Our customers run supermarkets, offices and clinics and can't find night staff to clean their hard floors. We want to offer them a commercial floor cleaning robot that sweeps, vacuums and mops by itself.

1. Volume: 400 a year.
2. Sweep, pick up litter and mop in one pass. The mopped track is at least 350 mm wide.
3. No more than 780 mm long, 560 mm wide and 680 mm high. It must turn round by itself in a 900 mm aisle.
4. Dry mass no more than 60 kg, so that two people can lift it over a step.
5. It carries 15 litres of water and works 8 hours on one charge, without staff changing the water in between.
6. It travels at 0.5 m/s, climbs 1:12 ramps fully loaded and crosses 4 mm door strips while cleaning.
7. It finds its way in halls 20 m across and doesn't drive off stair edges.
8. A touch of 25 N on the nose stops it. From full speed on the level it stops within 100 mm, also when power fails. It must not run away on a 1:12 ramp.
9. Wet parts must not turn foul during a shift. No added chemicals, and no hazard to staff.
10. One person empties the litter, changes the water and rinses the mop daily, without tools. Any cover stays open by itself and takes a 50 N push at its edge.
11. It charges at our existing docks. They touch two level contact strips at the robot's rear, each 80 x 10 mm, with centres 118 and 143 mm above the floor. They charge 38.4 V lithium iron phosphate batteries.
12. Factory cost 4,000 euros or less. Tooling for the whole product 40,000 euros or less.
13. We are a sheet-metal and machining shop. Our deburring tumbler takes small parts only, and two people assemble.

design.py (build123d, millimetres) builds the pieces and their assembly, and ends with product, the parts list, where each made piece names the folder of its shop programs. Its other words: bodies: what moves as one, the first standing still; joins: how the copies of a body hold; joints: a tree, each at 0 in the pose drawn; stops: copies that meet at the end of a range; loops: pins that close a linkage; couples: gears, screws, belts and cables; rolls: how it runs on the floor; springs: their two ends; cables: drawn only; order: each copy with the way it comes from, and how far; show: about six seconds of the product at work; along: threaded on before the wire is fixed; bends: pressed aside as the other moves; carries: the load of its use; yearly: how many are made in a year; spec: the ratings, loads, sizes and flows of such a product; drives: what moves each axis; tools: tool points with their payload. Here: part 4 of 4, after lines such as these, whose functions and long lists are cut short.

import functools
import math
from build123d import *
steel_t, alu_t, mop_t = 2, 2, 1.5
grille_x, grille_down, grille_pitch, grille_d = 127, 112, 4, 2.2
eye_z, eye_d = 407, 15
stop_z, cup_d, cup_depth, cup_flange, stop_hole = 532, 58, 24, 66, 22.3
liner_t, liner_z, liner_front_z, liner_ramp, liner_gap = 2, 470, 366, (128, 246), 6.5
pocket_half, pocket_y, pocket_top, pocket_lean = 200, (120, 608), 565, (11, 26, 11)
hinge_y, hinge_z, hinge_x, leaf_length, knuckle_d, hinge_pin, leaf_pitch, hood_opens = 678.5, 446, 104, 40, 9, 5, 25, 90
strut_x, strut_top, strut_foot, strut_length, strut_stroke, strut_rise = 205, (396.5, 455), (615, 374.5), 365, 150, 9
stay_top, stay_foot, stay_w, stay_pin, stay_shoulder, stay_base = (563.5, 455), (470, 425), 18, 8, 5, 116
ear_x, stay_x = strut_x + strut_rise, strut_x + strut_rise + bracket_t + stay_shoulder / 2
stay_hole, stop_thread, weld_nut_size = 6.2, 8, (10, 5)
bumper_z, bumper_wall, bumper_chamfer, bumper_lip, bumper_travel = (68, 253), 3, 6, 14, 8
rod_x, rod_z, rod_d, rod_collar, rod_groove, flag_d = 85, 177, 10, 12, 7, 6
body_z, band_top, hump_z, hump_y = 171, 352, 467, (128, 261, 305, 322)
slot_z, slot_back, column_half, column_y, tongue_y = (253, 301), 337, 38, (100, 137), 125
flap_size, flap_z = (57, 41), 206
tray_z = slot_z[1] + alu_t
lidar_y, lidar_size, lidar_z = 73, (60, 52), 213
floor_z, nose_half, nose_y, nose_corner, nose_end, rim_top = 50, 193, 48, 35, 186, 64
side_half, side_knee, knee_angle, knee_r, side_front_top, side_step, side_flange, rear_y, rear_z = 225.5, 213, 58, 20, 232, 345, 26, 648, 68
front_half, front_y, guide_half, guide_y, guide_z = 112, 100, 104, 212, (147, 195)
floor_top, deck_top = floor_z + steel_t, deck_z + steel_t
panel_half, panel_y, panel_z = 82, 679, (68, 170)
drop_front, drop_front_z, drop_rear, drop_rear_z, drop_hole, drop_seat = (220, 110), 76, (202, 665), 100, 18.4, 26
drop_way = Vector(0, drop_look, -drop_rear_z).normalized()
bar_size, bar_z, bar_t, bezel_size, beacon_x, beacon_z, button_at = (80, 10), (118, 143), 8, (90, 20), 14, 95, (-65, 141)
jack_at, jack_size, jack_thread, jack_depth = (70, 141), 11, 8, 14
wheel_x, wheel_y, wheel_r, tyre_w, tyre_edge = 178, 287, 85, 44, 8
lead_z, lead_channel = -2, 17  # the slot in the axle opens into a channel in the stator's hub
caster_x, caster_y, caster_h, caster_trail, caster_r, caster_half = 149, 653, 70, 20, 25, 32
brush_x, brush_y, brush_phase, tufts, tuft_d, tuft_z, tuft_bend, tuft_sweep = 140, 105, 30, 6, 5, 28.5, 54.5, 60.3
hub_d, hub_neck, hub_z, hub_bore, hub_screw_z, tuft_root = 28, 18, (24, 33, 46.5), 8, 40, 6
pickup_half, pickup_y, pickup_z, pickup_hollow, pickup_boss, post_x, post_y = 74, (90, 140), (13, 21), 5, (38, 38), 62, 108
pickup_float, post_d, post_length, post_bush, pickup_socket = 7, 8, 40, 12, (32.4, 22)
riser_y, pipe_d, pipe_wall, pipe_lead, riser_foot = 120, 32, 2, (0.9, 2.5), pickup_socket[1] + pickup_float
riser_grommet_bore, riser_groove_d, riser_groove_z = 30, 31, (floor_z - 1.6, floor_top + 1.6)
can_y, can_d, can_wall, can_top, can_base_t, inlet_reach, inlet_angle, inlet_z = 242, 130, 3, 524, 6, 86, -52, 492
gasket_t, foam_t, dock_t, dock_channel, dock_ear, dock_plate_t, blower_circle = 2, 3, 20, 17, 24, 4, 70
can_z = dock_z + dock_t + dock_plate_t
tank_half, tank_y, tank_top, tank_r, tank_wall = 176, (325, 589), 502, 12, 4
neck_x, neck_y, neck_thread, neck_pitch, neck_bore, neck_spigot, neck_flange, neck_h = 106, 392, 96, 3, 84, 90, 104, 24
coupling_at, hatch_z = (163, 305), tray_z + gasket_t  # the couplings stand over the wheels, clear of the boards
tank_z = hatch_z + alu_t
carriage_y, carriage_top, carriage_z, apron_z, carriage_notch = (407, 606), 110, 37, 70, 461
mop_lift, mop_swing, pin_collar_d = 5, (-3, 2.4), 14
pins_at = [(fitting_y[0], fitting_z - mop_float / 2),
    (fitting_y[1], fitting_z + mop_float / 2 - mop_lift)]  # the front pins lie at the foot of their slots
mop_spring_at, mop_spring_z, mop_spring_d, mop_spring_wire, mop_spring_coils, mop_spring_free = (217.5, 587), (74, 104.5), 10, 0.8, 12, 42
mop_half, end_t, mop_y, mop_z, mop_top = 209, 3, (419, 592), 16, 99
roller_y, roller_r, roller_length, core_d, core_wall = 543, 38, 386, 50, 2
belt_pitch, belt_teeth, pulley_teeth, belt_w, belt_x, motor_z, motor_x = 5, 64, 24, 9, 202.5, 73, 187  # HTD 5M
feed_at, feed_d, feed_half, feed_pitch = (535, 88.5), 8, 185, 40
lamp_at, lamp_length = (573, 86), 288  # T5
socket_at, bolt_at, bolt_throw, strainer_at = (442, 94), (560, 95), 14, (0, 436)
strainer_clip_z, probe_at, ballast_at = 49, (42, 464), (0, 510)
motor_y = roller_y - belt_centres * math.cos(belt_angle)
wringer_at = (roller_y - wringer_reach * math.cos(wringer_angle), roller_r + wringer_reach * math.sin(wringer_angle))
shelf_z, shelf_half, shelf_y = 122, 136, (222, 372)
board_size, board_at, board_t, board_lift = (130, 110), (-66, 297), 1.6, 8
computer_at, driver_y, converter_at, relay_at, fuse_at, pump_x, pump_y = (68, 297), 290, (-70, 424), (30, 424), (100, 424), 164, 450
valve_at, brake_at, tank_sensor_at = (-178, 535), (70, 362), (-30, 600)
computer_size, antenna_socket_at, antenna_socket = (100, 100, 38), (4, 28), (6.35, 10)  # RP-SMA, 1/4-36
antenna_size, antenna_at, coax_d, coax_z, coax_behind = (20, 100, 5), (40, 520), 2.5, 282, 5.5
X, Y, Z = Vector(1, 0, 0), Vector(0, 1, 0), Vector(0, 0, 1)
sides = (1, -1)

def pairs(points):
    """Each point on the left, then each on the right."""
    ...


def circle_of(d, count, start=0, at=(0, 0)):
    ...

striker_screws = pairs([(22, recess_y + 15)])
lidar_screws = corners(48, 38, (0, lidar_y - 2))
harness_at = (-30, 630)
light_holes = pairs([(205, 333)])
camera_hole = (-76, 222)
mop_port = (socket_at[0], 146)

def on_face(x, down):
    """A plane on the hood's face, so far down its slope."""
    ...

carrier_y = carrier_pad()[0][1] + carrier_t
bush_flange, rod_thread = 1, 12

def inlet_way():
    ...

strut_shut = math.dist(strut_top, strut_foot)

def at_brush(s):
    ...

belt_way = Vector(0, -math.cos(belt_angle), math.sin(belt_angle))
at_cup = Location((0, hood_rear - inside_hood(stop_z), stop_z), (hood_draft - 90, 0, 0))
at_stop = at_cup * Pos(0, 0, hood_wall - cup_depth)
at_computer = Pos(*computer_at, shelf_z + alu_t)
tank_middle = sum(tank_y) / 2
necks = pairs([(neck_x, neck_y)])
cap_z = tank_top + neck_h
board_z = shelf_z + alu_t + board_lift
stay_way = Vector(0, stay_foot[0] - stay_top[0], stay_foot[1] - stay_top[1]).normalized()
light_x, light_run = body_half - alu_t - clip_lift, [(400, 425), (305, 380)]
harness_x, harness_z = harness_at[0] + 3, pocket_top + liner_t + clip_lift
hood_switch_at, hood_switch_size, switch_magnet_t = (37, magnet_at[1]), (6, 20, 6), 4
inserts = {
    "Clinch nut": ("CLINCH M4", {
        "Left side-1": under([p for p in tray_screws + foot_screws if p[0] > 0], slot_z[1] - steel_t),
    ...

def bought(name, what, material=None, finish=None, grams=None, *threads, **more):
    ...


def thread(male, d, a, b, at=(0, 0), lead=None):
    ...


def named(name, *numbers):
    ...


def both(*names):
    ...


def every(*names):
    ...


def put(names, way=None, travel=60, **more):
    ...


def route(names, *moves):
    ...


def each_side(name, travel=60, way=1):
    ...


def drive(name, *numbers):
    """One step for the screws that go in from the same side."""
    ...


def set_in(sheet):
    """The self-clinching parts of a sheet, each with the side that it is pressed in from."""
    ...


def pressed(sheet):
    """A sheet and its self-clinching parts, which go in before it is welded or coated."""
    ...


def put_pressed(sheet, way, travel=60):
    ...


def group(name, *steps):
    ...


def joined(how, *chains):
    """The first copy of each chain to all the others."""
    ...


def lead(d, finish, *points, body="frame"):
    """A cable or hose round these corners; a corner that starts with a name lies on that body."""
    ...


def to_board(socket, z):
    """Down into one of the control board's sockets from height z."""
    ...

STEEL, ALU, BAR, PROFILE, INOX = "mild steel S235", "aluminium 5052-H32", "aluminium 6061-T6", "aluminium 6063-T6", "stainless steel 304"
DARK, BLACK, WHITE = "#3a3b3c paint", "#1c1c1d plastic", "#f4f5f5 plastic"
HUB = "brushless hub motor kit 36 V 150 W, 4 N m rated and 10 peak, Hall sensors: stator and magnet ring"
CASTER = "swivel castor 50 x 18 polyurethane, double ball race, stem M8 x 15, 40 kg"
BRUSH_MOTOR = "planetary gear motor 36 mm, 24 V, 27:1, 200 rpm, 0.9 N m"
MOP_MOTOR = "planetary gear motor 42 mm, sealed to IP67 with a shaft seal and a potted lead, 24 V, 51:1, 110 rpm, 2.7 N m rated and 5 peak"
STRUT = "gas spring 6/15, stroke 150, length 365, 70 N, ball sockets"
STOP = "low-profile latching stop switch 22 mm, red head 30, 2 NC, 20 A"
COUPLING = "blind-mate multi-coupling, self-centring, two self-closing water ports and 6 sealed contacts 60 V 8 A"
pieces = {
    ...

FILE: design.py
    **bought("Trough probe", "two-electrode water level probe M12", "PP and stainless steel", "white plastic", 12, thread(True, 12, 0, -25, lead=1)),
    **bought("Probe nut", "panel nut M12 x 1", "PA6", "white plastic", 1, thread(False, 12, 0, 3, lead=1)),
    **bought("Tank sensor", "capacitive through-wall level sensor 5 V, IP67, self-adhesive", "ABS", BLACK, 10),
    **bought("Tank buffer", "self-adhesive foam buffer 20 x 10 x 5", "foam", "black foam", 0.2),
    **bought("Brake relay", "power relay, 3 NC contacts 48 V 20 A, coil 24 V 1 W, with flange", "PBT", "clear", 55),
    **bought("Stay pin", "low-head shoulder screw 8 x 5, M6 x 10", INOX, "stainless steel", 6, thread(True, 6, 0, -10)),
    **bought("Stay stop", "low-head shoulder screw 8 x 5, M6 x 8", INOX, "stainless steel", 5, thread(True, 6, 0, -stop_thread)),
    **bought("Weld nut", "square weld nut DIN 928 M6, unplated", STEEL, DARK, 3, thread(False, 6, 0, weld_nut_size[1])),
    **bought("Cable clip", "self-adhesive cable clip 5 mm", "PA6", BLACK, 0.5),
    **bought("Water valve", "water solenoid valve 24 V 3 W, shut without current, barbs 7", "PP and steel", BLACK, 95),
    **bought("Set screw", "ISO4026 M4x5", finish="stainless steel"), **bought("Short set screw", "ISO4026 M4x4", finish="stainless steel"),
    **bought("Caster nut", "ISO10511 M8"), **bought("Spring nut", "ISO4032 M3", finish="stainless steel"), **bought("Rod clip", "DIN6799 7"),
    # The ball bearings are the kind with two rubber seals
    **bought("Wheel bearing inner", "BEARING 6002"), **bought("Wheel bearing outer", "BEARING 6002"),
    # The roller's core is wet inside, so its bearings are stainless: S6001-2RS
    **bought("Roller bearing inner", "BEARING 6001", finish="stainless steel"), **bought("Roller bearing outer", "BEARING 6001", finish="stainless steel"),
    **bought("Hood pad", "FOOT 10x3"), **bought("Hood magnet", "MAGNET 20x10"),
    **bought("Stator key", "parallel key DIN 6885 A 6 x 6 x 16", "steel C45", "steel", 4),
    **bought("Hinge pin", "grooved pin 5 x 80 with head", "stainless steel", "blackened steel", 13),
    **bought("Wheel stator", HUB, "steel and copper", "copper", 1000), **bought("Wheel rotor", HUB, "steel and magnets", "steel", 360),
    **bought("Encoder board", "magnetic encoder read head 5 V, 4096 counts", "FR4", "green plastic", 3),
    **bought("Encoder ring", "encoder ring magnet 54 x 42 x 3", "ferrite", "black", 10),
    **bought("Wheel seal", "shaft seal 15 x 24 x 5", "rubber NBR", "black rubber", 3),
    **bought("Roller seal", "shaft seal 14 x 20 x 5", "rubber NBR", "black rubber", 2),
    **bought("Caster head", CASTER, "steel", "black paint", 34, thread(True, 8, 0, 15)), **bought("Caster fork", CASTER, "steel", "black paint", 110),
    **bought("Caster wheel", CASTER, "polyurethane", "#303030 plastic", 35),
    **bought("Brush motor", BRUSH_MOTOR, "steel and zinc", "zinc steel", 380, *(thread(False, 3, 0, -7, p) for p in circle_of(28, 4, 45))),
    **bought("Brush motor shaft", BRUSH_MOTOR, "steel C45", "steel", 11),
    **bought("Mop motor", MOP_MOTOR, "steel and zinc", "zinc steel", 690, *(thread(False, 4, 0, -8, p) for p in circle_of(32, 4, 45))),
    **bought("Mop motor shaft", MOP_MOTOR, "steel C45", "steel", 12),
    **bought("Tuft", "nylon bristle tuft 5 x 68, curved to a free drop of 32", "PA6", BLACK, 1),
    **bought("Pickup post", "round standoff 8 x 40, M4, female", "stainless steel", "blackened steel", 14, thread(False, 4, 0, 10),
        thread(False, 4, post_length, post_length - 10)),
    **bought("Shelf post", "hexagon standoff M4 x 70, female", "brass", "nickel", 23, thread(False, 4, 0, 10),
        thread(False, 4, shelf_z - floor_top, shelf_z - floor_top - 10)),
    **bought("Drop sensor", "ultrasonic drop sensor M18, 5 V 15 mA", "PBT", BLACK, 22, thread(True, 18, 0, -30, lead=1)),
    **bought("Drop sensor nut", "panel nut M18 x 1", "PA6", BLACK, 2, thread(False, 18, 0, 4, lead=1)),
    **bought("Rear drop sensor", "infrared time-of-flight drop sensor, laser class 1, 5 V 20 mA, sealed, with flange", "PBT", BLACK, 5),

    **bought("Rear sensor", "infrared docking receiver M16, 5 V", "PC", "#8a8d90 plastic", 8, thread(True, 16, 0, -16, lead=1)),
    **bought("Rear sensor nut", "panel nut M16 x 1", "PA6", BLACK, 1, thread(False, 16, 0, 3, lead=1)),
    **bought("Charging jack", "DC jack 5.5 x 2.5 with a square flange, M8, 48 V 5 A", "PBT and brass", BLACK, 3,
        thread(True, jack_thread, 0, -jack_depth, lead=0.75)),
    **bought("Jack nut", "panel nut M8 x 0.75", "brass", "nickel", 0.6, thread(False, jack_thread, 0, 2, lead=0.75)),
    **bought("Power button", "latching panel push button 19 mm, 48 V 2 A", "stainless steel", "stainless steel", 22,
        thread(True, 19, 0, -28, lead=1)), **bought("Power button nut", "panel nut M19 x 1", "brass", "nickel", 3, thread(False, 19, 0, 3, lead=1)),
    **bought("Lidar", "time-of-flight lidar 25 m, 270 degrees, 12 V 2.5 W", "PC", "#17181a plastic", 170,
        *(thread(False, 3, 0, 8, (x, y - lidar_y)) for x, y in lidar_screws)),
    **bought("Depth camera", "3D camera, USB 5 V 2.5 W", "PC", "#141416 plastic", 70,
        *(thread(False, 3, band_top, band_top - 8, p) for p in striker_screws)),
    **bought("Front camera", "camera module 15 mm barrel, USB 5 V", "PC", "#2c2d30 plastic", 12),
    **bought("Dock sensor", "infrared dock sensor 5 V", "PC", BLACK, 10),
    **bought("Rod bush", "flanged composite bush 10 x 12 x 7, flange 18", "steel with PTFE lining", "steel", 3),
    **bought("Wringer bush", "flanged polymer bush 8 x 12 x 11", "acetal (POM)", "grey plastic", 1),
    **bought("Bumper switch", "slotted optical switch 5 V, 16 mm gap", "PC", BLACK, 6),
    **bought("Hood switch", "reed switch 24 V 1.5 A, self-adhesive", "ABS", BLACK, 3),
    **bought("Switch magnet", "bar magnet N35 20 x 6 x 4 for the reed switch, poles at its ends, self-adhesive", "NdFeB", "nickel", 3.6),
    **bought("Wheel driver", "twin hub servo driver 24 to 48 V, 2 x 15 A, with CAN and an enable input", "aluminium", "black anodised aluminium", 420),
    **bought("Computer", "navigation computer with IMU, CAN, RS-485 and Wi-Fi on an RP-SMA socket for an external antenna, fanless, 12 V 15 W",
        "aluminium", "aluminium", 450),
    # The computer's bay is all metal, so its antenna lies between the hood's plastic skin and liner
    **bought("Antenna", "Wi-Fi antenna 2.4 and 5 GHz, dipole 100 x 20 x 5, self-adhesive, with 1.2 m of RG316 and an RP-SMA plug", "ABS", BLACK, 30),
    **bought("Battery", "lithium iron phosphate battery 38.4 V 25 Ah, cased, with protection board, thermistor, a charge gauge on RS-485 "
        "and a fused charge port that is dead until a charger is on it", "steel and cells", "#24508c plastic", 8600),
    **bought("Converter", "DC converter 38.4 V to 24 V 15 A and 12 V 3 A, potted, with an on/off input", "aluminium", "aluminium", 330),
    **bought("Contactor", "DC contactor, 2 poles 48 V 40 A, coil 24 V that holds with 1 W", "PBT", BLACK, 110),
    **bought("Fuse holder", "fuse holder with fuse 58 V 30 A", "PBT", "red plastic", 30),
    **bought("Lamp ballast", "UVC lamp ballast 24 V 16 W, potted to IP67", "ABS", "white plastic", 80),
    **bought("Feed pump", "diaphragm pump 24 V 5 W, 0.5 l/min, on rubber feet", "PP and steel", BLACK, 210),
    **bought("Return pump", "self-priming diaphragm pump 24 V 8 W, 1 l/min, on rubber feet", "PP and steel", BLACK, 210),
    **bought("Blower", "brushless centrifugal blower 24 V 40 W, 2.3 kPa, brass inserts M4", "PA6-GF30", "grey plastic", 260,
        *(thread(False, 4, 0, -7, p) for p in circle_of(blower_circle, 3, 90))),
    **bought("Air filter", "pleated filter cartridge 76 x 135 with socket 32", "paper and TPE", "white", 60),
    **bought("Inlet elbow", "pipe elbow 32 mm, socket and spigot", "PVC", "clear", 35),
    **bought("Tank cap", "ribbed tank cap 96 x 3 with gasket and vent", "PP", "#c9cdd4 plastic", 55,
        thread(False, neck_thread, -18, 0, lead=neck_pitch)),
    **bought("Cap elbow", "bulkhead hose elbow M14, barb 9", "PP", "#c9cdd4 plastic", 6, thread(True, 14, 0, -13, lead=1.5)),
    **bought("Dip tube", "dip tube 12 x 210 with check valve, M14", "PP", "white plastic", 18, thread(False, 14, 0, -11, lead=1.5)),
    **bought("Water filter", "water filter cartridge 70 x 140, M14", "PP", "white plastic", 120, thread(False, 14, 0, -11, lead=1.5)),
    **bought("Water coupling", "self-closing bulkhead hose coupling M14 with its sealing washer", "acetal (POM)", "white plastic", 9,
        thread(True, 14, 0, -12, lead=1.5)),
    **bought("Coupling nut", "panel nut M14 x 1.5", "PA6", "white plastic", 1, thread(False, 14, 0, 4, lead=1.5)),
    **{k: v for name, size in (("Bay grommet", 18), ("Tray grommet", 14), ("Harness grommet", 20)) for k,
        v in bought(name, f"rubber grommet for hole {size}, sheet 2", "rubber", "black rubber", 1).items()},
    **bought("Riser grommet", f"rubber grommet for hole {pipe_d + 4}, sheet 2, bore {riser_grommet_bore}", "rubber", "black rubber", 3),
    **bought("Light strip", "LED strip 24 V 2 W, 200 x 8, self-adhesive", "silicone", "white plastic", 5),
    **bought("Screen", "7 inch IPS touch display 1024 x 600 with display board and amplifier, 12 V 6 W", "glass", "#0c0c0e plastic", 330),
    **bought("Speaker", "loudspeaker 50 x 17, 8 ohm, 3 W", "steel", BLACK, 35),
    **bought("Stop switch", STOP, "PA6", BLACK, 40, thread(True, 22, 0, -14, lead=1.5)), **bought("Stop button", STOP, "PC", "#d01820 plastic", 10),
    **bought("Stop nut", "panel nut M22 x 1.5", "PA6", BLACK, 3, thread(False, 22, 0, 5, lead=1.5)),
    **bought("Gas spring tube", STRUT, STEEL, "black paint", 105), **bought("Gas spring rod", STRUT, "steel C45", "chrome", 48),
    **bought("Ball stud", "ball stud 8, M6 x 10", "steel", "zinc steel", 6, thread(True, 6, 0, -10)),
    **bought("Mop socket", COUPLING, "PA6-GF30", BLACK, 25), **bought("Mop plug", COUPLING + ", fixed half", "PA6-GF30", BLACK, 55),
    **bought("Bolt case", "barrel bolt 50 mm with detent", "stainless steel", "stainless steel", 14),
    **bought("Bolt", "barrel bolt 50 mm with detent", "stainless steel", "stainless steel", 18),
    **bought("Sponge", "PVA sponge sleeve 76 x 50 x 386", "foam", "#4a4f58 foam", 170),
    **bought("Strainer", "flat suction strainer 70 x 26, mesh 0.8, stem 8", "PP", "white plastic", 12),
    **bought("Roller pulley", "timing pulley HTD 5M, 24 teeth, 9 wide, bore 24", "aluminium", "aluminium", 20,
        {"male": False, "d": 4, "pitch": 0.7, "from": [17, 0, 0], "to": [12, 0, 0]}),
    **bought("Motor pulley", "timing pulley HTD 5M, 24 teeth, 9 wide, bore 8, with hub", "aluminium", "aluminium", 36,
        {"male": False, "d": 4, "pitch": 0.7, "from": [9, 0, -9.25], "to": [4, 0, -9.25]}),
    **bought("Belt", "timing belt HTD 5M, 9 wide, 320 long, 64 teeth", "rubber", "black rubber", 10, flexible=True),
    **bought("Feed elbow", "push-in elbow 8 with barb", "acetal (POM)", "blue plastic", 4),
    **bought("Feed plug", "tube plug 6", "silicone", "white plastic", 1),
    **bought("UVC lamp", "UVC tube T5, G5, 16 W, with a shatterproof FEP sleeve", "quartz glass", "clear", 32),
    **bought("Lamp holder", "lamp holder G5, splash-proof", "PBT", "white plastic", 7,
        thread(False, 4, mop_top - 0.8 - lamp_at[1], mop_top - 9.8 - lamp_at[1], (8, 0))),
}

hands = list(zip((1, 2), sides, ("left", "right")))

bodies = {
    "frame": ["Floor-1"],
    **{f"{hand} wheel": [*(f"{name}-{k}" for name in ("Wheel drum", "Wheel rotor", "Wheel cover", "Encoder ring", "Wheel seal", "Tyre")),
        *named("Wheel bearing outer", 2 * k - 1, 2 * k), *named("Wheel screw", *range(6 * k - 5, 6 * k + 1))] for k, _, hand in hands},
    **{f"{hand} brush": [*(f"{name}-{k}" for name in ("Brush hub", "Brush motor shaft", "Set screw", "Felt ring")),
        *named("Tuft", *range(tufts * (k - 1) + 1, tufts * k + 1))] for k, _, hand in hands},
    **{f"{hand} {body}": [f"{name}-{k}"] for k, _, hand in hands for body,
        name in (("caster", "Caster fork"), ("caster wheel", "Caster wheel"), ("stay", "Stay"), ("strut", "Gas spring tube"),
            ("strut rod", "Gas spring rod"))},
    "bumper": ["Bumper-1", "Bumper carrier-1", *both("Bumper rod", "Rod clip", "Bumper tongue"), *every("Rod screw")],
    "pickup": ["Pickup-1", "Pickup lip-1", *both("Pickup post", "Post washer"), *every("Pickup screw", "Post screw")],
    "hood": ["Hood-1", "Hood liner-1", "Hood rail-3", "Screen-1", "Front camera-1", "Stop cup-1", "Stop switch-1", "Stop nut-1", "Hood magnet-1",
        "Harness grommet-2", *named("Ball stud", 3, 4), *named("Cable clip", 3, 4), *named("Ear nut", 3, 4, 5, 6), *named("Hood block", 1, 2, 3, 4),
        "Antenna-1", "Switch magnet-1", *named("Strut ear", 1, 2, 3, 4), *both("Hood rail", "Speaker", "Hood pad", "Moving leaf", "Stay pin"),
        *every("Liner screw", "Ear screw", "Leaf screw")],
    "mop drawer": ["Mop carriage-1", "Pull plate-1", "Mop socket-1", "Bolt case-1", *set_in("Mop carriage-1"), *named("Spring seat", 3, 4),
        *both("Mop runner", "Mop spring"), *named("Float guide", 1, 2, 3, 4), *every("Fitting screw", "Socket screw", "Bolt screw")],
    "bolt": ["Bolt-1"],
    "stop button": ["Stop button-1"],
    "mop": [*(f"{name}-1" for name in ("Trough", "Mop cover", "Strainer", "Belt wall", "Mop motor", "Motor bracket", "Wringer shaft", "Feed bar",
        "Feed elbow", "Feed plug", "Reflector", "UVC lamp", "Belt", "Strainer clip", "Trough probe", "Probe nut", "Lamp ballast", "Thumb screw")),
        *set_in("Motor bracket-1"), *set_in("Mop cover-1"),
        *both("Short set screw", "Spring seat", "End plate", "Mop cheek", "Roller shaft", "Roller clip", "Feed holder", "Lamp holder"),
        *named("Float pin", 1, 2, 3, 4), *named("Roller bearing inner", 1, 2, 3, 4),
            *every("Roller screw", "Wringer screw", "Mop cover screw", "Mop motor screw", "Tension screw", "Lamp screw", "Feed screw",
            "Clip screw", "Ballast nut")],
    "roller": ["Roller core-1", "Sponge-1", "Roller pulley-1", "Short set screw-3", *both("Roller plug", "Roller seal", "Roller dog"),
        *named("Roller bearing outer", 1, 2, 3, 4)],
    "mop motor shaft": ["Mop motor shaft-1", "Motor pulley-1", "Set screw-3"],
    "wringer": ["Wringer-1", *both("Wringer bush")],
    "tank": ["Tank-1", "Tank handle-1", "Dip tube-1", "Water filter-1", *both("Tank neck", "Tank cap", "Cap elbow")],
    "canister": ["Canister-1", "Canister base-1", "Canister lid-1", "Lid seal-1", "Inlet pipe-1", "Inlet elbow-1", "Air filter-1",
        "Outlet pipe-1", "Canister spring-1", *both("Spring nut"), *every("Spring screw")],
}

joins = [
    # TIG, in a jig
    *joined("weld", ["Floor-1", "Nose rim-1", "Bay wall-1", "Bulkhead-1"],
        ["Bay wall-1", "Front bracket-1", "Rear guide-1", "Left side-1", "Right side-1"], ["Nose rim-1", *both("Gusset", "Sensor bracket")],
        ["Left side-1", "Gusset-1"], ["Right side-1", "Gusset-2"],
            ["Deck-1", "Bulkhead-1", "Left side-1", "Right side-1", "Rear plate-1", *both("Caster bracket", "Battery stop")],
            ["Rear plate-1", "Left side-1", "Right side-1", *both("Sensor tab", "Caster bracket")],
            ["Body wall-1", "Tray-1", "Recess-1", "Slot floor-1", "Stiffener-1", *both("Body lip")], ["Tray-1", *both("Slot wall")],
        ["Hatch-1", *both("Tank fence")],
            ["Slot floor-1", *both("Slot wall")], both("Slot wall"),
            ["Mop carriage-1", "Pull plate-1", *both("Mop runner"), *named("Spring seat", 3, 4)], ["Trough-1", "Belt wall-1", *both("End plate")],
            ["End plate-1", "Mop cheek-1", "Spring seat-1", *named("Float pin", 1, 2)],
            ["End plate-2", "Mop cheek-2", "Spring seat-2", *named("Float pin", 3, 4)]),
    # projection welds, before the feet are coated
    *joined("weld", *([f"Stay foot-{k}", f"Weld nut-{k}"] for k in (1, 2))),
    # the necks are spin-welded, the handle hot-plate welded
    *joined("weld", ["Tank-1", "Tank handle-1", *both("Tank neck")]),
    *joined("glue", ["Hood-1", "Screen-1", "Front camera-1", "Stop cup-1", "Hood rail-3", *named("Hood block", 1, 2, 3, 4),
        *both("Hood rail", "Speaker")], ["Hood liner-1", "Hood magnet-1", "Switch magnet-1", "Antenna-1", *named("Cable clip", 3, 4), *both("Hood pad")],
        ["Bumper-1", "Bumper carrier-1", *both("Bumper tongue")], ["Hatch-1", "Hatch gasket-1", "Tank sensor-1"],
            ["Tank fence-1", *named("Tank buffer", 1, 3, 5)], ["Tank fence-2", *named("Tank buffer", 2, 4, 6)],
            ["Body wall-1", "Rear window-1", *both("Light cover", "Light strip", "Cable clip")], ["Battery strap-1", *both("Battery pad")],
            ["Recess-1", "Hood switch-1"], ["Pickup-1", "Pickup lip-1"], ["Canister base-1", "Outlet pipe-1"],
            ["Canister dock-1", "Dock plate-1"], ["Roller plug-1", "Roller pulley-1"],
            ["Canister-1", "Canister base-1", "Inlet elbow-1"], ["Inlet pipe-1", "Inlet elbow-1", "Canister base-1"],
            ["Roller core-1", "Sponge-1"]),
    *joined("press", ["Front bracket-1", *named("Rod bush", 1, 2)], ["Floor-1", *both("Post bush")], ["Canister lid-1", "Lid seal-1"],
        ["Riser grommet-1", "Riser-1"], ["Outlet pipe-1", "Air filter-1"], ["Wringer-1", *both("Wringer bush")], ["Feed bar-1", "Feed plug-1"]),
    *joined("press", ["Feed bar-1", "Feed elbow-1"]),  # the elbow's own collet grips the tube
    *joined("press", *([sheet, *set_in(sheet)] for sheet in sorted({sheet for _, sheets in inserts.values() for sheet in sheets}))),
    *joined("snap", ["Bay wall-1", *named("Bay grommet", 1, 2, 3)], ["Tray-1", "Harness grommet-1", *named("Tray grommet", 1, 2, 3)],
        ["Hood liner-1", "Harness grommet-2"], ["Floor-1", "Riser grommet-1"], ["Canister dock-1", "Clean-out plug-1"],
        ["Strainer clip-1", "Strainer-1"]),
]
for k, s, hand in hands:
    joins += joined("press", [f"Axle-{k}", f"Wheel stator-{k}"],
        [f"Wheel cover-{k}", f"Wheel bearing outer-{2 * k - 1}", f"Wheel seal-{k}"], [f"Wheel drum-{k}", f"Wheel bearing outer-{2 * k}"],
                    [f"Roller plug-{k}", *named("Roller bearing outer", 2 * k - 1, 2 * k), f"Roller seal-{k}", f"Roller dog-{k}"],
        [f"Fixed leaf-{k}", f"Hinge pin-{k}"])
    joins += joined("glue", [f"Wheel drum-{k}", f"Wheel rotor-{k}", f"Tyre-{k}"], [f"Wheel cover-{k}", f"Encoder ring-{k}"],
        [f"Wheel stator-{k}", f"Encoder board-{k}"], [f"Brush hub-{k}", *named("Tuft", *range(tufts * (k - 1) + 1, tufts * k + 1))])
    joins += joined("press", [f"Axle-{k}", f"Stator key-{k}"])  # a P9 keyway, drawn at the key's size
    joins += joined("snap", [f"Bumper rod-{k}", f"Rod clip-{k}"], [f"Roller shaft-{k}", f"Roller clip-{k}"])


def joint(name, kind, on, at, axis, **more):
    return {"name": name, "type": kind, "on": on, "moves": name, "at": list(at), "axis": list(axis), **more}


strut_way = Vector(0, strut_foot[0] - strut_top[0], strut_foot[1] - strut_top[1]).normalized()
joints = [
    *[joint(f"{hand} wheel", "hinge", "frame", (s * wheel_x, wheel_y, wheel_r), X) for _, s, hand in hands],
    *[joint(f"{hand} brush", "hinge", "frame", (s * brush_x, brush_y, hub_screw_z), Z * -s) for _, s, hand in hands],
    *[joint(f"{hand} caster", "hinge", "frame", (s * caster_x, caster_y, caster_h), Z) for _, s, hand in hands],
    *[joint(f"{hand} caster wheel", "hinge", f"{hand} caster", (s * caster_x, caster_y + caster_trail, caster_r), X) for _, s, hand in hands],
    joint("bumper", "slide", "frame", (0, front_y, rod_z), Y, range=[0, bumper_travel]),
    # The pickup hangs on its posts and slides on the riser: a sill or the foot of a ramp lifts it.
    joint("pickup", "slide", "frame", (0, riser_y, floor_z), Z, range=[0, pickup_float], holds_by="load"),
    # The gas springs balance the hood and hold it open; the magnet holds it shut, and the stays end its swing.
    joint("hood", "hinge", "frame", (0, hinge_y, hinge_z), -X, range=[0, hood_opens], holds_by=["Gas spring tube-1", "Gas spring rod-1"]),
    *[joint(f"{hand} stay", "hinge", "hood", (s * stay_x, *stay_top), X) for _, s, hand in hands],
    *[joint(f"{hand} strut", "hinge", "hood", (s * strut_x, *strut_top), X) for _, s, hand in hands],
    *[joint(f"{hand} strut rod", "slide", f"{hand} strut", (s * strut_x, *strut_foot), strut_way,
        range=[round(strut_length - strut_stroke - strut_shut, 1), round(strut_length - strut_shut, 1)]) for _, s, hand in hands],
    joint("stop button", "slide", "hood", at_stop.position, -at_stop.z_axis.direction, range=[0, 4]),
    joint("mop drawer", "slide", "frame", (0, roller_y, carriage_top), X, range=[0, 480], comes_out=True, after={"bolt": bolt_throw}),
    joint("bolt", "slide", "mop drawer", (-side_half - 4.1, *bolt_at), -Y, range=[0, bolt_throw]),
    # The mop trails from its front pins; its weight and its springs press the roller on the floor with 35 N; a sill lifts all four pins.
    # It swings below 0 where the floor falls away or the sponge has worn.
    joint("mop", "turn-slide", "mop drawer", (0, *pins_at[0]), Z, about=[1, 0, 0], range={"slide": [0, mop_lift], "turn": list(mop_swing)},
        holds_by="load"),
    joint("roller", "hinge", "mop", (0, roller_y, roller_r), -X),
    joint("mop motor shaft", "hinge", "mop", (motor_x, motor_y, motor_z), -X),
    joint("wringer", "hinge", "mop", (0, *wringer_at), -X),
    joint("tank", "slide", "frame", (0, tank_middle, tank_z), Z, range=[0, 180], comes_out=True, holds_by="hand", after={"hood": hood_opens}),
    joint("canister", "slide", "frame", (0, can_y, can_z), Z, range=[0, 150], comes_out=True, holds_by="hand", after={"hood": hood_opens}),
]


def wheel_steps(k, s):
    inner, outer = ([f"Wheel bearing inner-{n}", f"Wheel bearing outer-{n}"] for n in (2 * k - 1, 2 * k))
    return [
        group(f"cover {k}", put(f"Wheel cover-{k}"), put(inner, X * s), put(f"Wheel seal-{k}", X * -s), put(f"Encoder ring-{k}", X * s)),
        group(f"drum {k}", put(f"Wheel drum-{k}"), put(outer, X * -s), put(f"Wheel rotor-{k}", X * -s), put(f"Tyre-{k}", X * s)),
        group(f"wheel {k}", put(f"Axle-{k}"), put(f"Stator key-{k}", Z), put(f"Wheel stator-{k}", X * s), put(f"Encoder board-{k}", X * -s, 80),
            put(f"@cover {k}", X * -s, 90), put(f"@drum {k}", X * s), *drive("Wheel screw", *range(6 * k - 5, 6 * k + 1))),
        put(f"@wheel {k}", -Z, 180),
    ]


def brush_steps(k, s):
    return [
        group(f"brush {k}", put(f"Brush hub-{k}"), *(put(f"Tuft-{tufts * (k - 1) + n + 1}",
            (at_brush(s) * Rot(0, 0, 360 * n / tufts)).x_axis.direction, 15) for n in range(tufts))),
        put([f"Brush motor-{k}", f"Brush motor shaft-{k}"], Z, 270), *drive("Brush motor screw", *range(4 * k - 3, 4 * k + 1)),
        put(f"Felt ring-{k}", -Z), put(f"@brush {k}", -Z), put(f"Set screw-{k}", at_brush(s).x_axis.direction, 10),
    ]


def strut_steps(k, s):
    return [
        group(f"foot {k}", put(f"Strut foot-{k}"), put(f"Ball stud-{k}", X * -s, 30), *drive("Ear nut", k)),
        group(f"ear {k}", put(f"Strut ear-{k}"), put(f"Ball stud-{k + 2}", X * -s, 30), *drive("Ear nut", k + 2)),
        group(f"stay {k}", put(f"Strut ear-{k + 2}"), put(f"Stay-{k}", X * s), put(f"Stay pin-{k}", X * s), *drive("Ear nut", k + 4)),
        group(f"stay foot {k}", put(f"Stay foot-{k}"), put(f"Weld nut-{k}", X * s, 20)),
        put(f"@foot {k}", Z, 170), put(f"@stay foot {k}", Z, 170),
    ]


def plug_steps(k, s):
    return [group(
        f"plug {k}", put(f"Roller plug-{k}"), put(f"Roller dog-{k}", Z, 20),
        *(put([f"Roller bearing inner-{n}", f"Roller bearing outer-{n}"], X * -s) for n in (2 * k - 1, 2 * k)), put(f"Roller seal-{k}", X * s),
        put(f"Roller shaft-{k}", X * s), put(f"Roller clip-{k}", X * -s, 20),
    )]


face_way = on_face(0, 0).z_dir
cup_way = at_cup.z_axis.direction
order = [
    # Chassis
    *pressed("Floor-1"), put("Bay wall-1", Z, 220), put("Bulkhead-1", Y), put("Nose rim-1", Z), put("Front bracket-1", -Y, 130),
    *put_pressed("Rear guide-1", Z, 120), put(both("Gusset"), Z, 200), *put_pressed("Deck-1", Y), put(both("Battery stop"), Z),
    put(both("Caster bracket"), -Z),
    *put_pressed("Left side-1", X, 90), *put_pressed("Right side-1", -X, 90), *put_pressed("Rear plate-1", Y),
    put(both("Sensor bracket"), Z, 200), put(both("Sensor tab"), Y), put(both("Post bush"), -Z), put("Riser grommet-1", -Z),
    put(named("Bay grommet", 1, 2, 3), Y, 20), put(named("Rod bush", 1, 2), -Y),
    put(both("Mop track"), -Z, 120), *drive("Track screw"),
    # Running gear
    *[put([f"Caster head-{k}", f"Caster fork-{k}", f"Caster wheel-{k}"], -Z) for k in (1, 2)], route(both("Caster nut"), Z * 16, Y * 60),
    put(["Wheel driver-1", *both("Brake relay")], Z, 260), *drive("Driver nut"),
    put(both("Axle saddle"), Z, 230), *drive("Saddle screw"), put("Axle tie-1", Z, 200), *wheel_steps(1, 1), *wheel_steps(2, -1),
    put(both("Axle cap"), -Z, 90), *drive("Cap screw"),
    # Nose
    *brush_steps(1, 1), *brush_steps(2, -1), put(both("Drop sensor"), -Z, 130),
    put(both("Drop sensor nut"), Z, 260), put(both("Rear drop sensor"), drop_way, 60), *drive("Rear drop screw"),
    put("Lidar-1", Z, 100), *drive("Lidar screw"),
    group("pickup", put("Pickup-1"), put("Pickup lip-1", -Z), put(both("Pickup post"), Z), *drive("Pickup screw")),
    put("@pickup", -Z), put(both("Post washer"), Z, 260), put(every("Post screw"), Z, 260), put("Riser-1", Z, 300),
    put(named("Shelf post", 1, 2, 3, 4), Z, 260), *put_pressed("Board shelf-1", Z, 200), *drive("Shelf screw"),
    group("bumper", put("Bumper carrier-1"), put(both("Bumper rod"), Y), *drive("Rod screw"), put("Bumper-1", -Y, 130),
        put(both("Bumper spring"), Y, 200), *each_side("Bumper tongue", 20, -1)),
    put("@bumper", -Y, 220), put(both("Rod guide"), Y, 40), put(both("Rod clip"), Z, 140),
    put(both("Bumper switch"), Y, 40), route(every("Switch screw"), Y * 36, Z * 160),
    # Electrics and pumps
    route("Control board-1", Z * 3, Y * 10, Z * 200), put("Computer-1", Z, 200), *drive("Board screw"), *drive("Computer nut"),
    put(["Converter-1", "Contactor-1", "Fuse holder-1", "Feed pump-1", "Return pump-1", "Water valve-1"], Z, 200),
    put(every("Deck nut"), Z, 200), put("Battery-1", Z, 200),
    group("strap", put("Battery strap-1"), put(both("Battery pad"), -Z, 140)), put("@strap", Z, 200), *drive("Strap nut"),
    group("contacts", put("Charging block-1"), put(both("Charging bar"), Y), put(named("Bar sleeve", 1, 2, 3, 4), -Y),
        put(named("Bar washer", 1, 2, 3, 4), -Y), *drive("Bar screw")),
    group("charging panel", *pressed("Charging panel-1"), put("@contacts", -Y), *drive("Block nut"),
        put([*both("Rear sensor"), "Power button-1", "Charging jack-1"], Y),
        put([*both("Rear sensor nut"), "Power button nut-1", "Jack nut-1"], -Y)),
    put("@charging panel", Y), *drive("Panel screw"), put("Dock sensor-1", Y), *drive("Dock sensor screw"), put("Mop plug-1", -X),
    *drive("Plug screw"),
    # Dark body
    group("dock", put("Canister dock-1"), put(both("Port seal"), Z), put("Dock plate-1", Z)),
    group(
        "body", *pressed("Tray-1"), put("Slot wall-1", -Z), put("Slot wall-2", -Z), put("Slot floor-1", -Z),
        *put_pressed("Body wall-1", Z, 320), put("Stiffener-1", -Y), put("Recess-1", -Y), put(both("Body lip"), Z),
        *each_side("Light cover"), *each_side("Light strip", way=-1), *each_side("Cable clip", way=-1), put("Rear window-1", Y),
        put([*named("Tray grommet", 1, 2, 3), "Harness grommet-1"], Z, 180),
        put("Depth camera-1", Y), put("Striker-1", Z), *drive("Striker screw"), put("Hood switch-1", Z),
        put(both("Water coupling"), Z, 200), put(both("Coupling nut"), -Z, 140),
        route("Dock gasket-1", Z * 3, Y * 30, Z * 170), put(named("Gasket spacer", 1, 2, 3, 4, 5), Z, 170),
        route("@dock", Y * 30, Z * 170), *drive("Dock screw"), put("Clean-out plug-1", Z, 170),
        put("Blower gasket-1", -Z, 140), put(named("Gasket spacer", 6, 7, 8), -Z, 140), put("Blower-1", -Z, 140), *drive("Blower screw"),
        put("Canister catch-1", Z, 170), *drive("Catch screw"), route(both("Fixed leaf"), Y * -15, Z * 60), *drive("Hinge nut"),
    ),
    # The body drops on two pins; the feet of the gas springs and stays hold it down with screws from above
    put("@body", Z, 150), *drive("Tray screw"), *[step for k, s, _ in hands for step in strut_steps(k, s)], *drive("Foot screw"),
    group("hatch", put("Hatch-1"), put(both("Tank fence"), Z), put("Tank sensor-1", Z), put("Hatch gasket-1", -Z),
        put(named("Tank buffer", *range(1, 7)), Z)),
    put(named("Gasket spacer", *range(9, 15)), Z, 180), put("@hatch", Z, 180), *drive("Hatch screw"),
    # Canister and tank
    group("inlet", put("Inlet elbow-1"), put("Inlet pipe-1", -Z)),
    group(
        "canister", put("Canister-1"), put("@inlet", inlet_way()), put("Canister spring-1", X), *drive("Spring screw"),
        put(both("Spring nut"), -X, 20),
        put("Canister base-1", -Z), put("Outlet pipe-1", -Z), put("Air filter-1", Z, 220), put("Lid seal-1", Z), put("Canister lid-1", Z),
    ),
    put("@canister", Z, 160),
    *[group(f"cap {k}", put(f"Tank cap-{k}"), put(f"Cap elbow-{k}", Z), put(insert, -Z)) for k, insert in ((1, "Dip tube-1"), (2, "Water filter-1"))],
    group("tank", put("Tank-1"), put([*both("Tank neck"), "Tank handle-1"], Z), put("@cap 1", Z, 230), put("@cap 2", Z, 170)), put("@tank", Z, 180),
    # Hood
    group("stop", put("Stop cup-1"), put(["Stop switch-1", "Stop button-1"], cup_way), put("Stop nut-1", -cup_way)),
    group("liner", put("Hood liner-1"), put(["Antenna-1", *named("Cable clip", 3, 4)], Z)),
    group(
        "hood", put("Hood-1"), put(["Screen-1", *both("Speaker")], -face_way, 40), put("Front camera-1", Y, 40), put("@stop", -cup_way),
        put([*named("Hood rail", 1, 2, 3), *named("Hood block", 1, 2, 3, 4)], -Z, 140), put("@liner", -Z, 230), *drive("Liner screw"),
        put(["Harness grommet-2", "Hood magnet-1", "Switch magnet-1", *both("Hood pad", "Moving leaf")], -Z, 130),
        *(put(f"@{name} {k}", -Z, 130) for name in ("ear", "stay") for k in (1, 2)), *drive("Ear screw"), *drive("Leaf screw"),
    ),
    put("@hood", Z, 260), *each_side("Hinge pin", 200),
    # The gas springs snap on at their full length, and the stays' stops go in, with the hood propped open
    *(put([f"Stay stop-{k}", f"Gas spring tube-{k}", f"Gas spring rod-{k}"], X * -s, 18) for k, s, _ in hands),
    # Mop
    *plug_steps(1, 1), *plug_steps(2, -1),
    group(
        "roller", put("Roller core-1"), put("Sponge-1", X, 420), put("@plug 1", X), put("@plug 2", -X),
        put("Roller pulley-1", X), put("Short set screw-3", belt_way, 10),
    ),
    group("wringer", put("Wringer-1"), *each_side("Wringer bush"), put("Wringer shaft-1", X, 430)),
    group(
        "mop drive", *pressed("Motor bracket-1"), put(["Mop motor-1", "Mop motor shaft-1"], -X), *drive("Mop motor screw"),
        put("Motor pulley-1", X), put("Set screw-3", belt_way, 10),
    ),
    group("lamp", put("UVC lamp-1"), *each_side("Lamp holder")),
    group("feed bar", put("Feed bar-1"), *each_side("Feed holder"), put(both("Short set screw"), -Y, 10), put("Feed plug-1", X),
        put("Feed elbow-1", -X)),
    group(
        "mop cover", *pressed("Mop cover-1"), put("Reflector-1", -Z, 90), put("@lamp", -Z, 90), *drive("Lamp screw"),
        put("@feed bar", -Z, 90), *drive("Feed screw"), put("@mop drive", -Z, 90), *drive("Tension screw"),
        put("Lamp ballast-1", -Z), *drive("Ballast nut"), put("Trough probe-1", Z, 90), put("Probe nut-1", -Z, 90),
        # The belt goes over both pulleys while their ends are free; cover and roller are then lowered in together
        put("@roller", -Z, 90), put("Belt-1", in_place="wound"),
    ),
    group(
        "mop", put("Trough-1"), *each_side("End plate"), *each_side("Mop cheek"), *each_side("Spring seat"),
        put(named("Float pin", 1, 2), X), put(named("Float pin", 3, 4), -X), put("Belt wall-1", Z, 90),
        put("Strainer clip-1", Y), *drive("Clip screw"), route("Strainer-1", Y * 15, Z * 90),
        put("@wringer", Z), route("Wringer screw-1", X * 9, Z * 60), *drive("Wringer screw", 2),
        put("@mop cover", Z, 100), *drive("Mop cover screw"), *drive("Roller screw"), put("Thumb screw-1", -X, 20),
    ),
    group(
        "mop drawer", *pressed("Mop carriage-1"), put(both("Mop runner"), Z), put("Pull plate-1", X), put(named("Spring seat", 3, 4), -Z, 90),
        put(both("Mop spring"), -Z, 90), put("@mop", -Z, 110), put(named("Float guide", 1, 2), X), put(named("Float guide", 3, 4), -X),
        *drive("Fitting screw"),
        put("Mop socket-1", -X), *drive("Socket screw"),
    ),
    put("@mop drawer", X, 490), put(["Bolt case-1", "Bolt-1"], -X), *drive("Bolt screw"),
]

# Supply rails
#   38.4 V, 30 A: battery > fuse > contactor > wheel driver; the converter branches off behind the fuse. Charging bars and jack go to the battery's charge port.
#   The power button switches the converter.
#   24 V, 15 A: converter > control board; 11.3 A with every load at its peak. Behind the stop button it feeds all cleaning motors,
#   the coils of contactor and brake relays, and the wheel driver's enable input.
#   12 V, 3 A: converter > computer > lidar and screen. 5 V, 0.5 A: regulator on the control board > controller and sensors.
# Drivers and inputs
#   Wheel motors, 10 A peak each, with Hall sensors and encoders: wheel driver, one cable through each axle; CAN to the computer.
#   At a stop, or without power, the driver is shut off at once and each brake relay then falls back and shorts its motor's three phases:
#   Mop motor 3 A and 5.5 A peak, blower 2 A: a fuse and a 35 A low-side transistor each, on cooling copper.
#   Brush motors 1 A, pumps 0.4 A, lamp ballast 0.7 A, light strips, coils: one protected 1.4 A switch each. The water valve shares the feed pump's.
#   The ballast rides on the mop, so only 24 V crosses the drawer's coupling. The hood's reed switch lies in its supply.
#   Bumper switches, four drop sensors, docking sensors, tank sensor and trough probe: inputs of the control board.
#   The feed pump runs only while the tank has water and the trough's probe is dry.
#   Lidar, depth camera, screen and the battery's gauge: computer. Speakers and front camera: the screen's board.
#   Antenna: the computer's RP-SMA socket, by a coaxial lead that loops at the hinge beside the hood's harness.
# Mean power in cleaning, with the motors pulsed down from their ratings, in W: blower 30, roller 18, lamp 17, computer 10, brushes 5,
#   lidar and camera 5, screen 3, pumps and valve 3, coils 3, lights 2, board 1, the converter's loss 6, wheels 17: 120 in all.
RED, CORD, HOSE = "red rubber", "black rubber", "#dfe3e4 silicone"
port_x, port_z = -side_half, mop_port[1]
inner_x, rear_gap = 10 - side_half, rear_y - 4
coax_start = (at_computer * Pos(*antenna_socket_at, computer_size[2] + antenna_socket[1])).position
coax_y, coax_top = harness_at[1] + coax_behind, pocket_top + liner_t + antenna_size[2] / 2


def under_face(x, down, depth):
    return tuple(on_face(x, down).offset(-depth).origin)


def to_hood(dx, dy, swing):
    """Up through tray and liner, with a slack loop between them."""
    x, y = harness_at[0] + dx, harness_at[1] + dy
    return (x, y, tray_z + 32), (x + swing, y, tray_z + 62), (x + swing, y, liner_z - 62), ("hood", x, y, liner_z - 32)


def to_rear(k, x):
    """From the control board over the battery, into the gap behind it."""
    sx, sy, _ = to_board("rear panel", 0)[0]
    y, z = sy - 4.5 + 3 * k, 264 - 3 * k
    return (sx, y, board_z + board_t), (sx, y, z), (x, 470, z), (x, rear_gap, z)


cables = [
    # Power
    lead(5, RED, (88, 448, 215), (88, 424, 215), (88, 424, 141)),
    lead(5, RED, (110, 432, 141), (110, 432, 188), (40, 432, 188), (40, 432, 161)),
    lead(5, CORD, (76, 448, 215), (76, 424, 215), (22, 424, 215), (22, 424, 161)),
    lead(3.5, RED, (110, 416, 141), (110, 416, 200), (-42, 416, 200), (-42, 416, 148)),
    lead(3.5, CORD, (66, 448, 215), (66, 434, 215), (-42, 434, 215), (-42, 434, 148)),
    lead(7, CORD, (30, 406, 140), (30, 378, 140), (30, 378, 68), (30, 338.5, 68)),
    lead(5, CORD, (-98, 404, 148), (-98, 404, 188), *to_board("supply", 188)),
    lead(4, CORD, (-48, 402, 148), (-48, 402, 192), (50, 335, 192), (50, 335, 162)),
    lead(4, RED, (25, 640, bar_z[1]), (25, 670.4, bar_z[1])),
    lead(4, CORD, (-25, 640, 135), (-25, 670.4, bar_z[0])),
    lead(3.5, CORD, (jack_at[0], 640, jack_at[1]), (jack_at[0], panel_y - jack_depth, jack_at[1])),
    # Drives. The wheels' leads lie in glass-fibre sleeves, and are sealed into the axles with silicone.
    *[lead(5, CORD, (s * 62, wheel_y, 74), (s * 76, wheel_y, 74), (s * 94, wheel_y, wheel_r), (s * 172.5, wheel_y, wheel_r),
        (s * 185, wheel_y, wheel_r - lead_channel)) for s in sides],
    *[lead(2, CORD, (s * 183, wheel_y, 71), (s * 169, wheel_y, 71), (s * 169, wheel_y, 66)) for s in sides],
    *[lead(5, CORD, (s * 62, 322, 70), (s * 84, 322, 70), (s * 84, brake_at[1] - 18, 70)) for s in sides],
    *[lead(2.5, CORD, *to_board("contactor", 170)[::-1], (-9, 378, 170), (-9, 378, 110), (s * 60, 362, 110), (s * 60, 362, 97)) for s in sides],
    lead(2.5, CORD, (-52, 356, 74), (-20, 356, 74), (-20, 338.5, 74)),
    lead(3, CORD, (-9, 241.5, 68), (-9, 218, 68), (-9, 218, 180), (30, 270, 180), (30, 270, 162)),
    lead(3, CORD, (96, 448, 215), (96, 436, 215), (105, 400, 226), (105, 320, 226), (105, 320, 162)),
    lead(3, CORD, (18, 412, 161), (18, 412, 182), *to_board("contactor", 182)),
    *[lead(3.5, CORD, (s * brush_x, brush_y, 142), (s * brush_x, brush_y, 172), (s * 128, 140, 172), (s * 128, 246, 172),
        *to_board(f"brush {hand}", 172)) for _, s, hand in hands],
    lead(4, CORD, (0, can_y, 237), (0, can_y, 212), *to_board("blower", 212)),
    *[lead(3, CORD, (s * pump_x, 482, 160), (s * pump_x, 482, 206), (s * 140, 440, 206), (s * 125, 385, 206), *to_board(name, 206)) for s,
        name in zip(sides, ("feed pump", "return pump"))],
    lead(4, CORD, (port_x, 438.5, port_z), (-208, 438.5, port_z), (-208, 438.5, 226), (-140, 434, 226), *to_board("roller", 226)),
    lead(4, CORD, ("mop drawer", inner_x, 438.5, 90), (-170, 446, 90), (20, motor_y, motor_z), (motor_x - 117, motor_y, motor_z), body="mop"),
    # Lamp and lights
    lead(3.5, CORD, (port_x, 445.5, port_z + 4), (-212, 445.5, port_z + 4), (-212, 445.5, 232), (-140, 442, 232), *to_board("lamp", 232)),
    lead(3, CORD, ("mop drawer", inner_x, 445.5, 87), (-170, 452, 82), (-120, ballast_at[1], 86), (-44, ballast_at[1], 86), body="mop"),
    lead(3, CORD, (44, 518, 88), (189.5, 518, 88), (189.5, *lamp_at), (160, *lamp_at), body="mop"),
    lead(2, "white rubber", (-lamp_length / 2, 566, 95), (lamp_length / 2, 566, 95), body="mop"),
    *[lead(2.5, CORD, (s * 230.5, 400, 440), *((s * light_x, *p) for p in light_run), (s * light_x, light_run[1][0], 335), (x, y, 335), (x, y, 275),
        (s * 140, 352, 244), *to_board("lights", 244 + 2 * s)) for s, (x, y) in zip(sides, light_holes)],

    lead(2.5, CORD, (hood_switch_at[0], 108, 357), (hood_switch_at[0], 130, 357), (-73, 172, 346), (-73, camera_hole[1], 346),
        (-73, camera_hole[1], 196), *to_board("hood switch", 196)),
    # Sensors
    *[lead(3, CORD, (s * rod_x - 4, 230, 159), (s * rod_x - 28, 230, 159), *to_board(f"bumper {hand}", 160)) for _, s, hand in hands],
    *[lead(3, CORD, (x, y, drop_front_z + 30), (x, y, 168), (s * 131, 138, 168), (s * 131, 196, 168), (s * 116, 236, 192),
        *to_board(f"drop {hand}", 192)) for (_, s, hand), (x, y) in zip(hands, pairs([drop_front]))],
    *[lead(3, CORD, (x, y, drop_rear_z), (x, y, 170), (s * 178, y, 215), (s * 178, 620, 215), (s * 178, 570, 266), (s * 130, 385, 266),
        (s * 60, 340, 220 + 2 * s), *to_board("drop rear", 220 + 2 * s)) for s, (x, y) in zip(sides, pairs([drop_rear]))],
    lead(2.5, CORD, (port_x, 445.5, port_z - 3), (-205, 445.5, port_z - 3), (-205, 445.5, 238), (-140, 446, 238), *to_board("water", 238)),
    lead(2.5, CORD, ("mop drawer", inner_x, 442, 86), (-170, probe_at[1], 78), (probe_at[0] - 6, probe_at[1], 78), body="mop"),
    lead(2.5, CORD, (tank_sensor_at[0], tank_sensor_at[1] + 6, 322), (tank_sensor_at[0], 625, 322), (tank_sensor_at[0], 625, 265),
        *to_board("water", 265)),
    lead(3, CORD, (30, 288, 162), (30, 288, 186), *to_board("computer", 186)),
    lead(4, CORD, (-22, 98, 228), (-22, 118, 228), (-40, 140, 228), (-40, 195, 228), (45, 258, 203), (45, 258, 162)),
    lead(4, CORD, (-32, 109, 339), (-32, 130, 339), (-78, 180, 339), (-78, camera_hole[1], 339), (-78, camera_hole[1], 221), (70, 270, 221),
        (70, 270, 162)),
    lead(2.5, CORD, (button_at[0], 446, 148), (button_at[0], 446, 255), (button_at[0], rear_gap, 255), (button_at[0], rear_gap, 163),
        (button_at[0], 657, 150.3)),
    lead(2.5, CORD, *to_rear(1, 0), (0, rear_gap, flap_z + 6), (0, rear_y + steel_t, flap_z)),
    *[lead(2.5, CORD, *to_rear(1 - s, s * beacon_x), (s * beacon_x, rear_gap, 152), (s * beacon_x, 657, 136), (s * beacon_x, 657, 113),
        (s * beacon_x, 666, beacon_z + 8)) for s in sides],
    # Hood
    lead(5, CORD, (90, 335, 162), (90, 335, 274), (harness_x, 560, 274), (harness_x, harness_at[1], 274), *to_hood(3, 0, 95),
        ("hood", harness_x, harness_at[1], harness_z), ("hood", harness_x, 148, harness_z), ("hood", *under_face(harness_x, 45.5, 7))),
    lead(4.5, CORD, *to_board("stop", 272)[::-1], (-33.5, 560, 272), (-33.5, harness_at[1], 272), *to_hood(-3.5, 0, -95),
        ("hood", -33.5, harness_at[1], stop_z), ("hood", -10.5, harness_at[1], stop_z)),
    lead(coax_d, CORD, tuple(coax_start), (coax_start.X, coax_start.Y, coax_z), (coax_start.X, coax_y, coax_z), (harness_at[0], coax_y, coax_z),
        *to_hood(0, coax_behind, 95), ("hood", harness_at[0], coax_y, coax_top), ("hood", antenna_at[0], coax_y, coax_top),
        ("hood", antenna_at[0], antenna_at[1] + antenna_size[1] / 2, coax_top)),
    *[lead(2.5, CORD, under_face(s * 72, grille_down, 16), under_face(s * (grille_x - 13), grille_down, 16), body="hood") for s in sides],
    lead(3, CORD, (0, 41.5, eye_z), (0, 59, eye_z), under_face(0, 165, 15), under_face(0, 141, 15), body="hood"),
    lead(3, CORD, (*valve_at, 156), (*valve_at, 212), (-140, 440, 212), *to_board("feed pump", 212)),
    # Water: tank > feed pump > valve > feed bar, and trough > return pump > filter in the tank. The valve keeps the tank from siphoning.
    # The tank's two hoses end in plugs that are pulled before it is lifted out
    *[lead(9, HOSE, (x, y - 24, cap_z + 16), (x, v, cap_z + 16), (x, v, 440), (u, v, 375), (u, v, tray_z + 22), body="tank")
        for (x, y), (u, v) in zip(necks, pairs([coupling_at]))],
    *[lead(7, HOSE, (u, v, 279), (u, v, 238), (s * pump_x - 11, 412, 238), (s * pump_x - 11, 412, 174))
        for s, (u, v) in zip(sides, pairs([coupling_at]))],
    lead(7, HOSE, (pump_x + 11, 412, 174), (pump_x + 11, 412, 254), (valve_at[0] + 10, 412, 254), (valve_at[0] + 10, valve_at[1], 254),
        (valve_at[0] + 10, valve_at[1], 168)),
    lead(7, HOSE, (valve_at[0] - 10, valve_at[1], 168), (valve_at[0] - 10, valve_at[1], 215), (-200, 454, 215), (-200, 454, port_z),
        (port_x, 454, port_z)),
    lead(7, HOSE, (11 - pump_x, 412, 174), (11 - pump_x, 412, 198), (-202, 430, 198), (-202, 430, port_z), (port_x, 430, port_z)),
    lead(7, HOSE, ("mop drawer", inner_x, 454, 90), (-191, 454, 90), (-191, 519, feed_at[1]), body="mop"),
    lead(7, HOSE, ("mop drawer", inner_x, 430, 90), (*strainer_at, 90), (*strainer_at, mop_z + mop_t + 44), body="mop"),
]

product = {
    "name": "Compact sweeping, vacuuming and mopping robot",
    "yearly": 400,
    "pieces": pieces,
    "bodies": bodies,
    "joins": joins,
    "joints": joints,
    "stops": [
        {"joint": "bumper", "at": 0, "between": ["Rod clip-1", "Rod guide-1"]},
        {"joint": "pickup", "at": 0, "between": ["Post washer-1", "Post bush-1"]},
        {"joint": "pickup", "at": pickup_float, "between": ["Pickup-1", "Riser-1"]},
        {"joint": "bumper", "at": bumper_travel, "between": ["Bumper rod-1", "Rod bush-1"]},
        {"joint": "hood", "at": 0, "between": ["Hood pad-1", "Body lip-1"]},
        {"joint": "hood", "at": hood_opens, "between": ["Stay-1", "Stay stop-1"]},
        {"joint": "mop.slide", "at": 0, "between": ["Float pin-1", "Float guide-1"]},
        {"joint": "mop.slide", "at": mop_lift, "between": ["Float pin-2", "Float guide-2"]},
        *[{"joint": "mop.turn", "at": at, "between": ["Float pin-2", "Float guide-2"]} for at in mop_swing],
        {"joint": "mop drawer", "at": 0, "between": ["Pull plate-1", "Left side-1"]}, {"joint": "tank", "at": 0, "between": ["Tank-1", "Hatch-1"]},
    ],
    "loops": [
        *[{"between": [f"{hand} strut rod", "frame"], "at": [s * strut_x, *strut_foot], "axis": [1, 0, 0]} for _, s, hand in hands],
        *[{"between": [f"{hand} stay", "frame"], "at": [s * stay_x, *stay_foot], "axis": [1, 0, 0], "type": "slot", "along": list(stay_way)} for _, s,
            hand in hands],
    ],
    "couples": [
        {"follows": "mop motor shaft", "drive": "roller", "between": ["Motor pulley-1", "Roller pulley-1"], "belt": "Belt-1"},
        {"follows": "wringer", "drive": "roller", "between": ["Wringer-1", "Sponge-1"], "friction": True},
    ],
    "springs": [
        *[{"copy": f"Bumper spring-{k}", "from": ["bumper", [s * rod_x, carrier_y, rod_z]],
            "to": ["frame", [s * rod_x, front_y - bush_flange, rod_z]]} for k, s, _ in hands],
        *[{"copy": f"Mop spring-{k}", "from": ["mop", [*p, mop_spring_z[0]]], "to": ["mop drawer", [*p, mop_spring_z[1]]]} for k,
            p in enumerate(pairs([mop_spring_at]), 1)],
    ],
    "bends": [["Canister spring-1", "Canister catch-1"]],
    "rolls": {"along": [0, -1, 0], "wheels": [[f"{hand} {wheel}", f"{tyre}-{k}"] for wheel,
        tyre in (("wheel", "Tyre"), ("caster wheel", "Caster wheel")) for k, _, hand in hands]},
    "drives": [
        *[{"joint": f"{hand} wheel", "by": [f"Wheel stator-{k}", f"Wheel rotor-{k}"], "rated": 4, "peak": 10, "speed": 340} for k, _, hand in hands],
        *[{"joint": f"{hand} brush", "by": [f"Brush motor-{k}", f"Brush motor shaft-{k}"], "rated": 0.5, "peak": 0.9, "speed": 900} for k, _,
            hand in hands],
        {"joint": "roller", "by": ["Mop motor-1", "Mop motor shaft-1"], "rated": 2.5, "peak": 5, "speed": 600},
    ],
    "tools": [{"on": "Tank-1", "at": [0, tank_middle, (tank_z + tank_top) / 2], "payload_kg": 15}],
    "carries": [{"on": ["Tank-1"], "newtons": 150}],
    "cables": cables,
    "order": order,
    "show": [
        {"move": {"roll": 450, "left brush": 1440, "right brush": 1440, "roller": 1080}, "seconds": 2.5, "steady": True},
        {"move": {"bumper": bumper_travel, "mop.turn": 2, "pickup": 5}, "seconds": 0.3},
        {"move": {"bumper": 0, "mop.turn": 0, "pickup": 0, "roll": 350}, "seconds": 0.6},
        {"move": {"hood": hood_opens}, "seconds": 1.3}, {"move": {"canister": 90, "tank": 60}, "seconds": 0.7},
        {"move": {"canister": 0, "tank": 0}, "seconds": 0.6}, {"move": {"hood": 0}, "seconds": 1},
    ],
    "spec": {"size": [500, 684, 600], "grams": 50000, "volts": 38.4, "watts": 120, "run_hours": 8, "flows": [
        {"of": "air", "bar": 0.023, "in": [0, riser_y, pickup_z[0] + pickup_hollow], "out": [0, can_y, inlet_z], "bore": 22},  # floor to canister
        {"of": "air", "bar": 0.023, "in": [0, can_y, can_z + 90], "out": [31, can_y + 58, slot_z[1] - 21], "bore": 18},  # behind the filter
        {"of": "water", "bar": 0.3, "in": [-feed_half - 6, feed_at[0] - 14, feed_at[1]], "out": [0, feed_at[0], feed_at[1] - feed_d / 2 + 0.5],
            "bore": 1},
    ]},
}
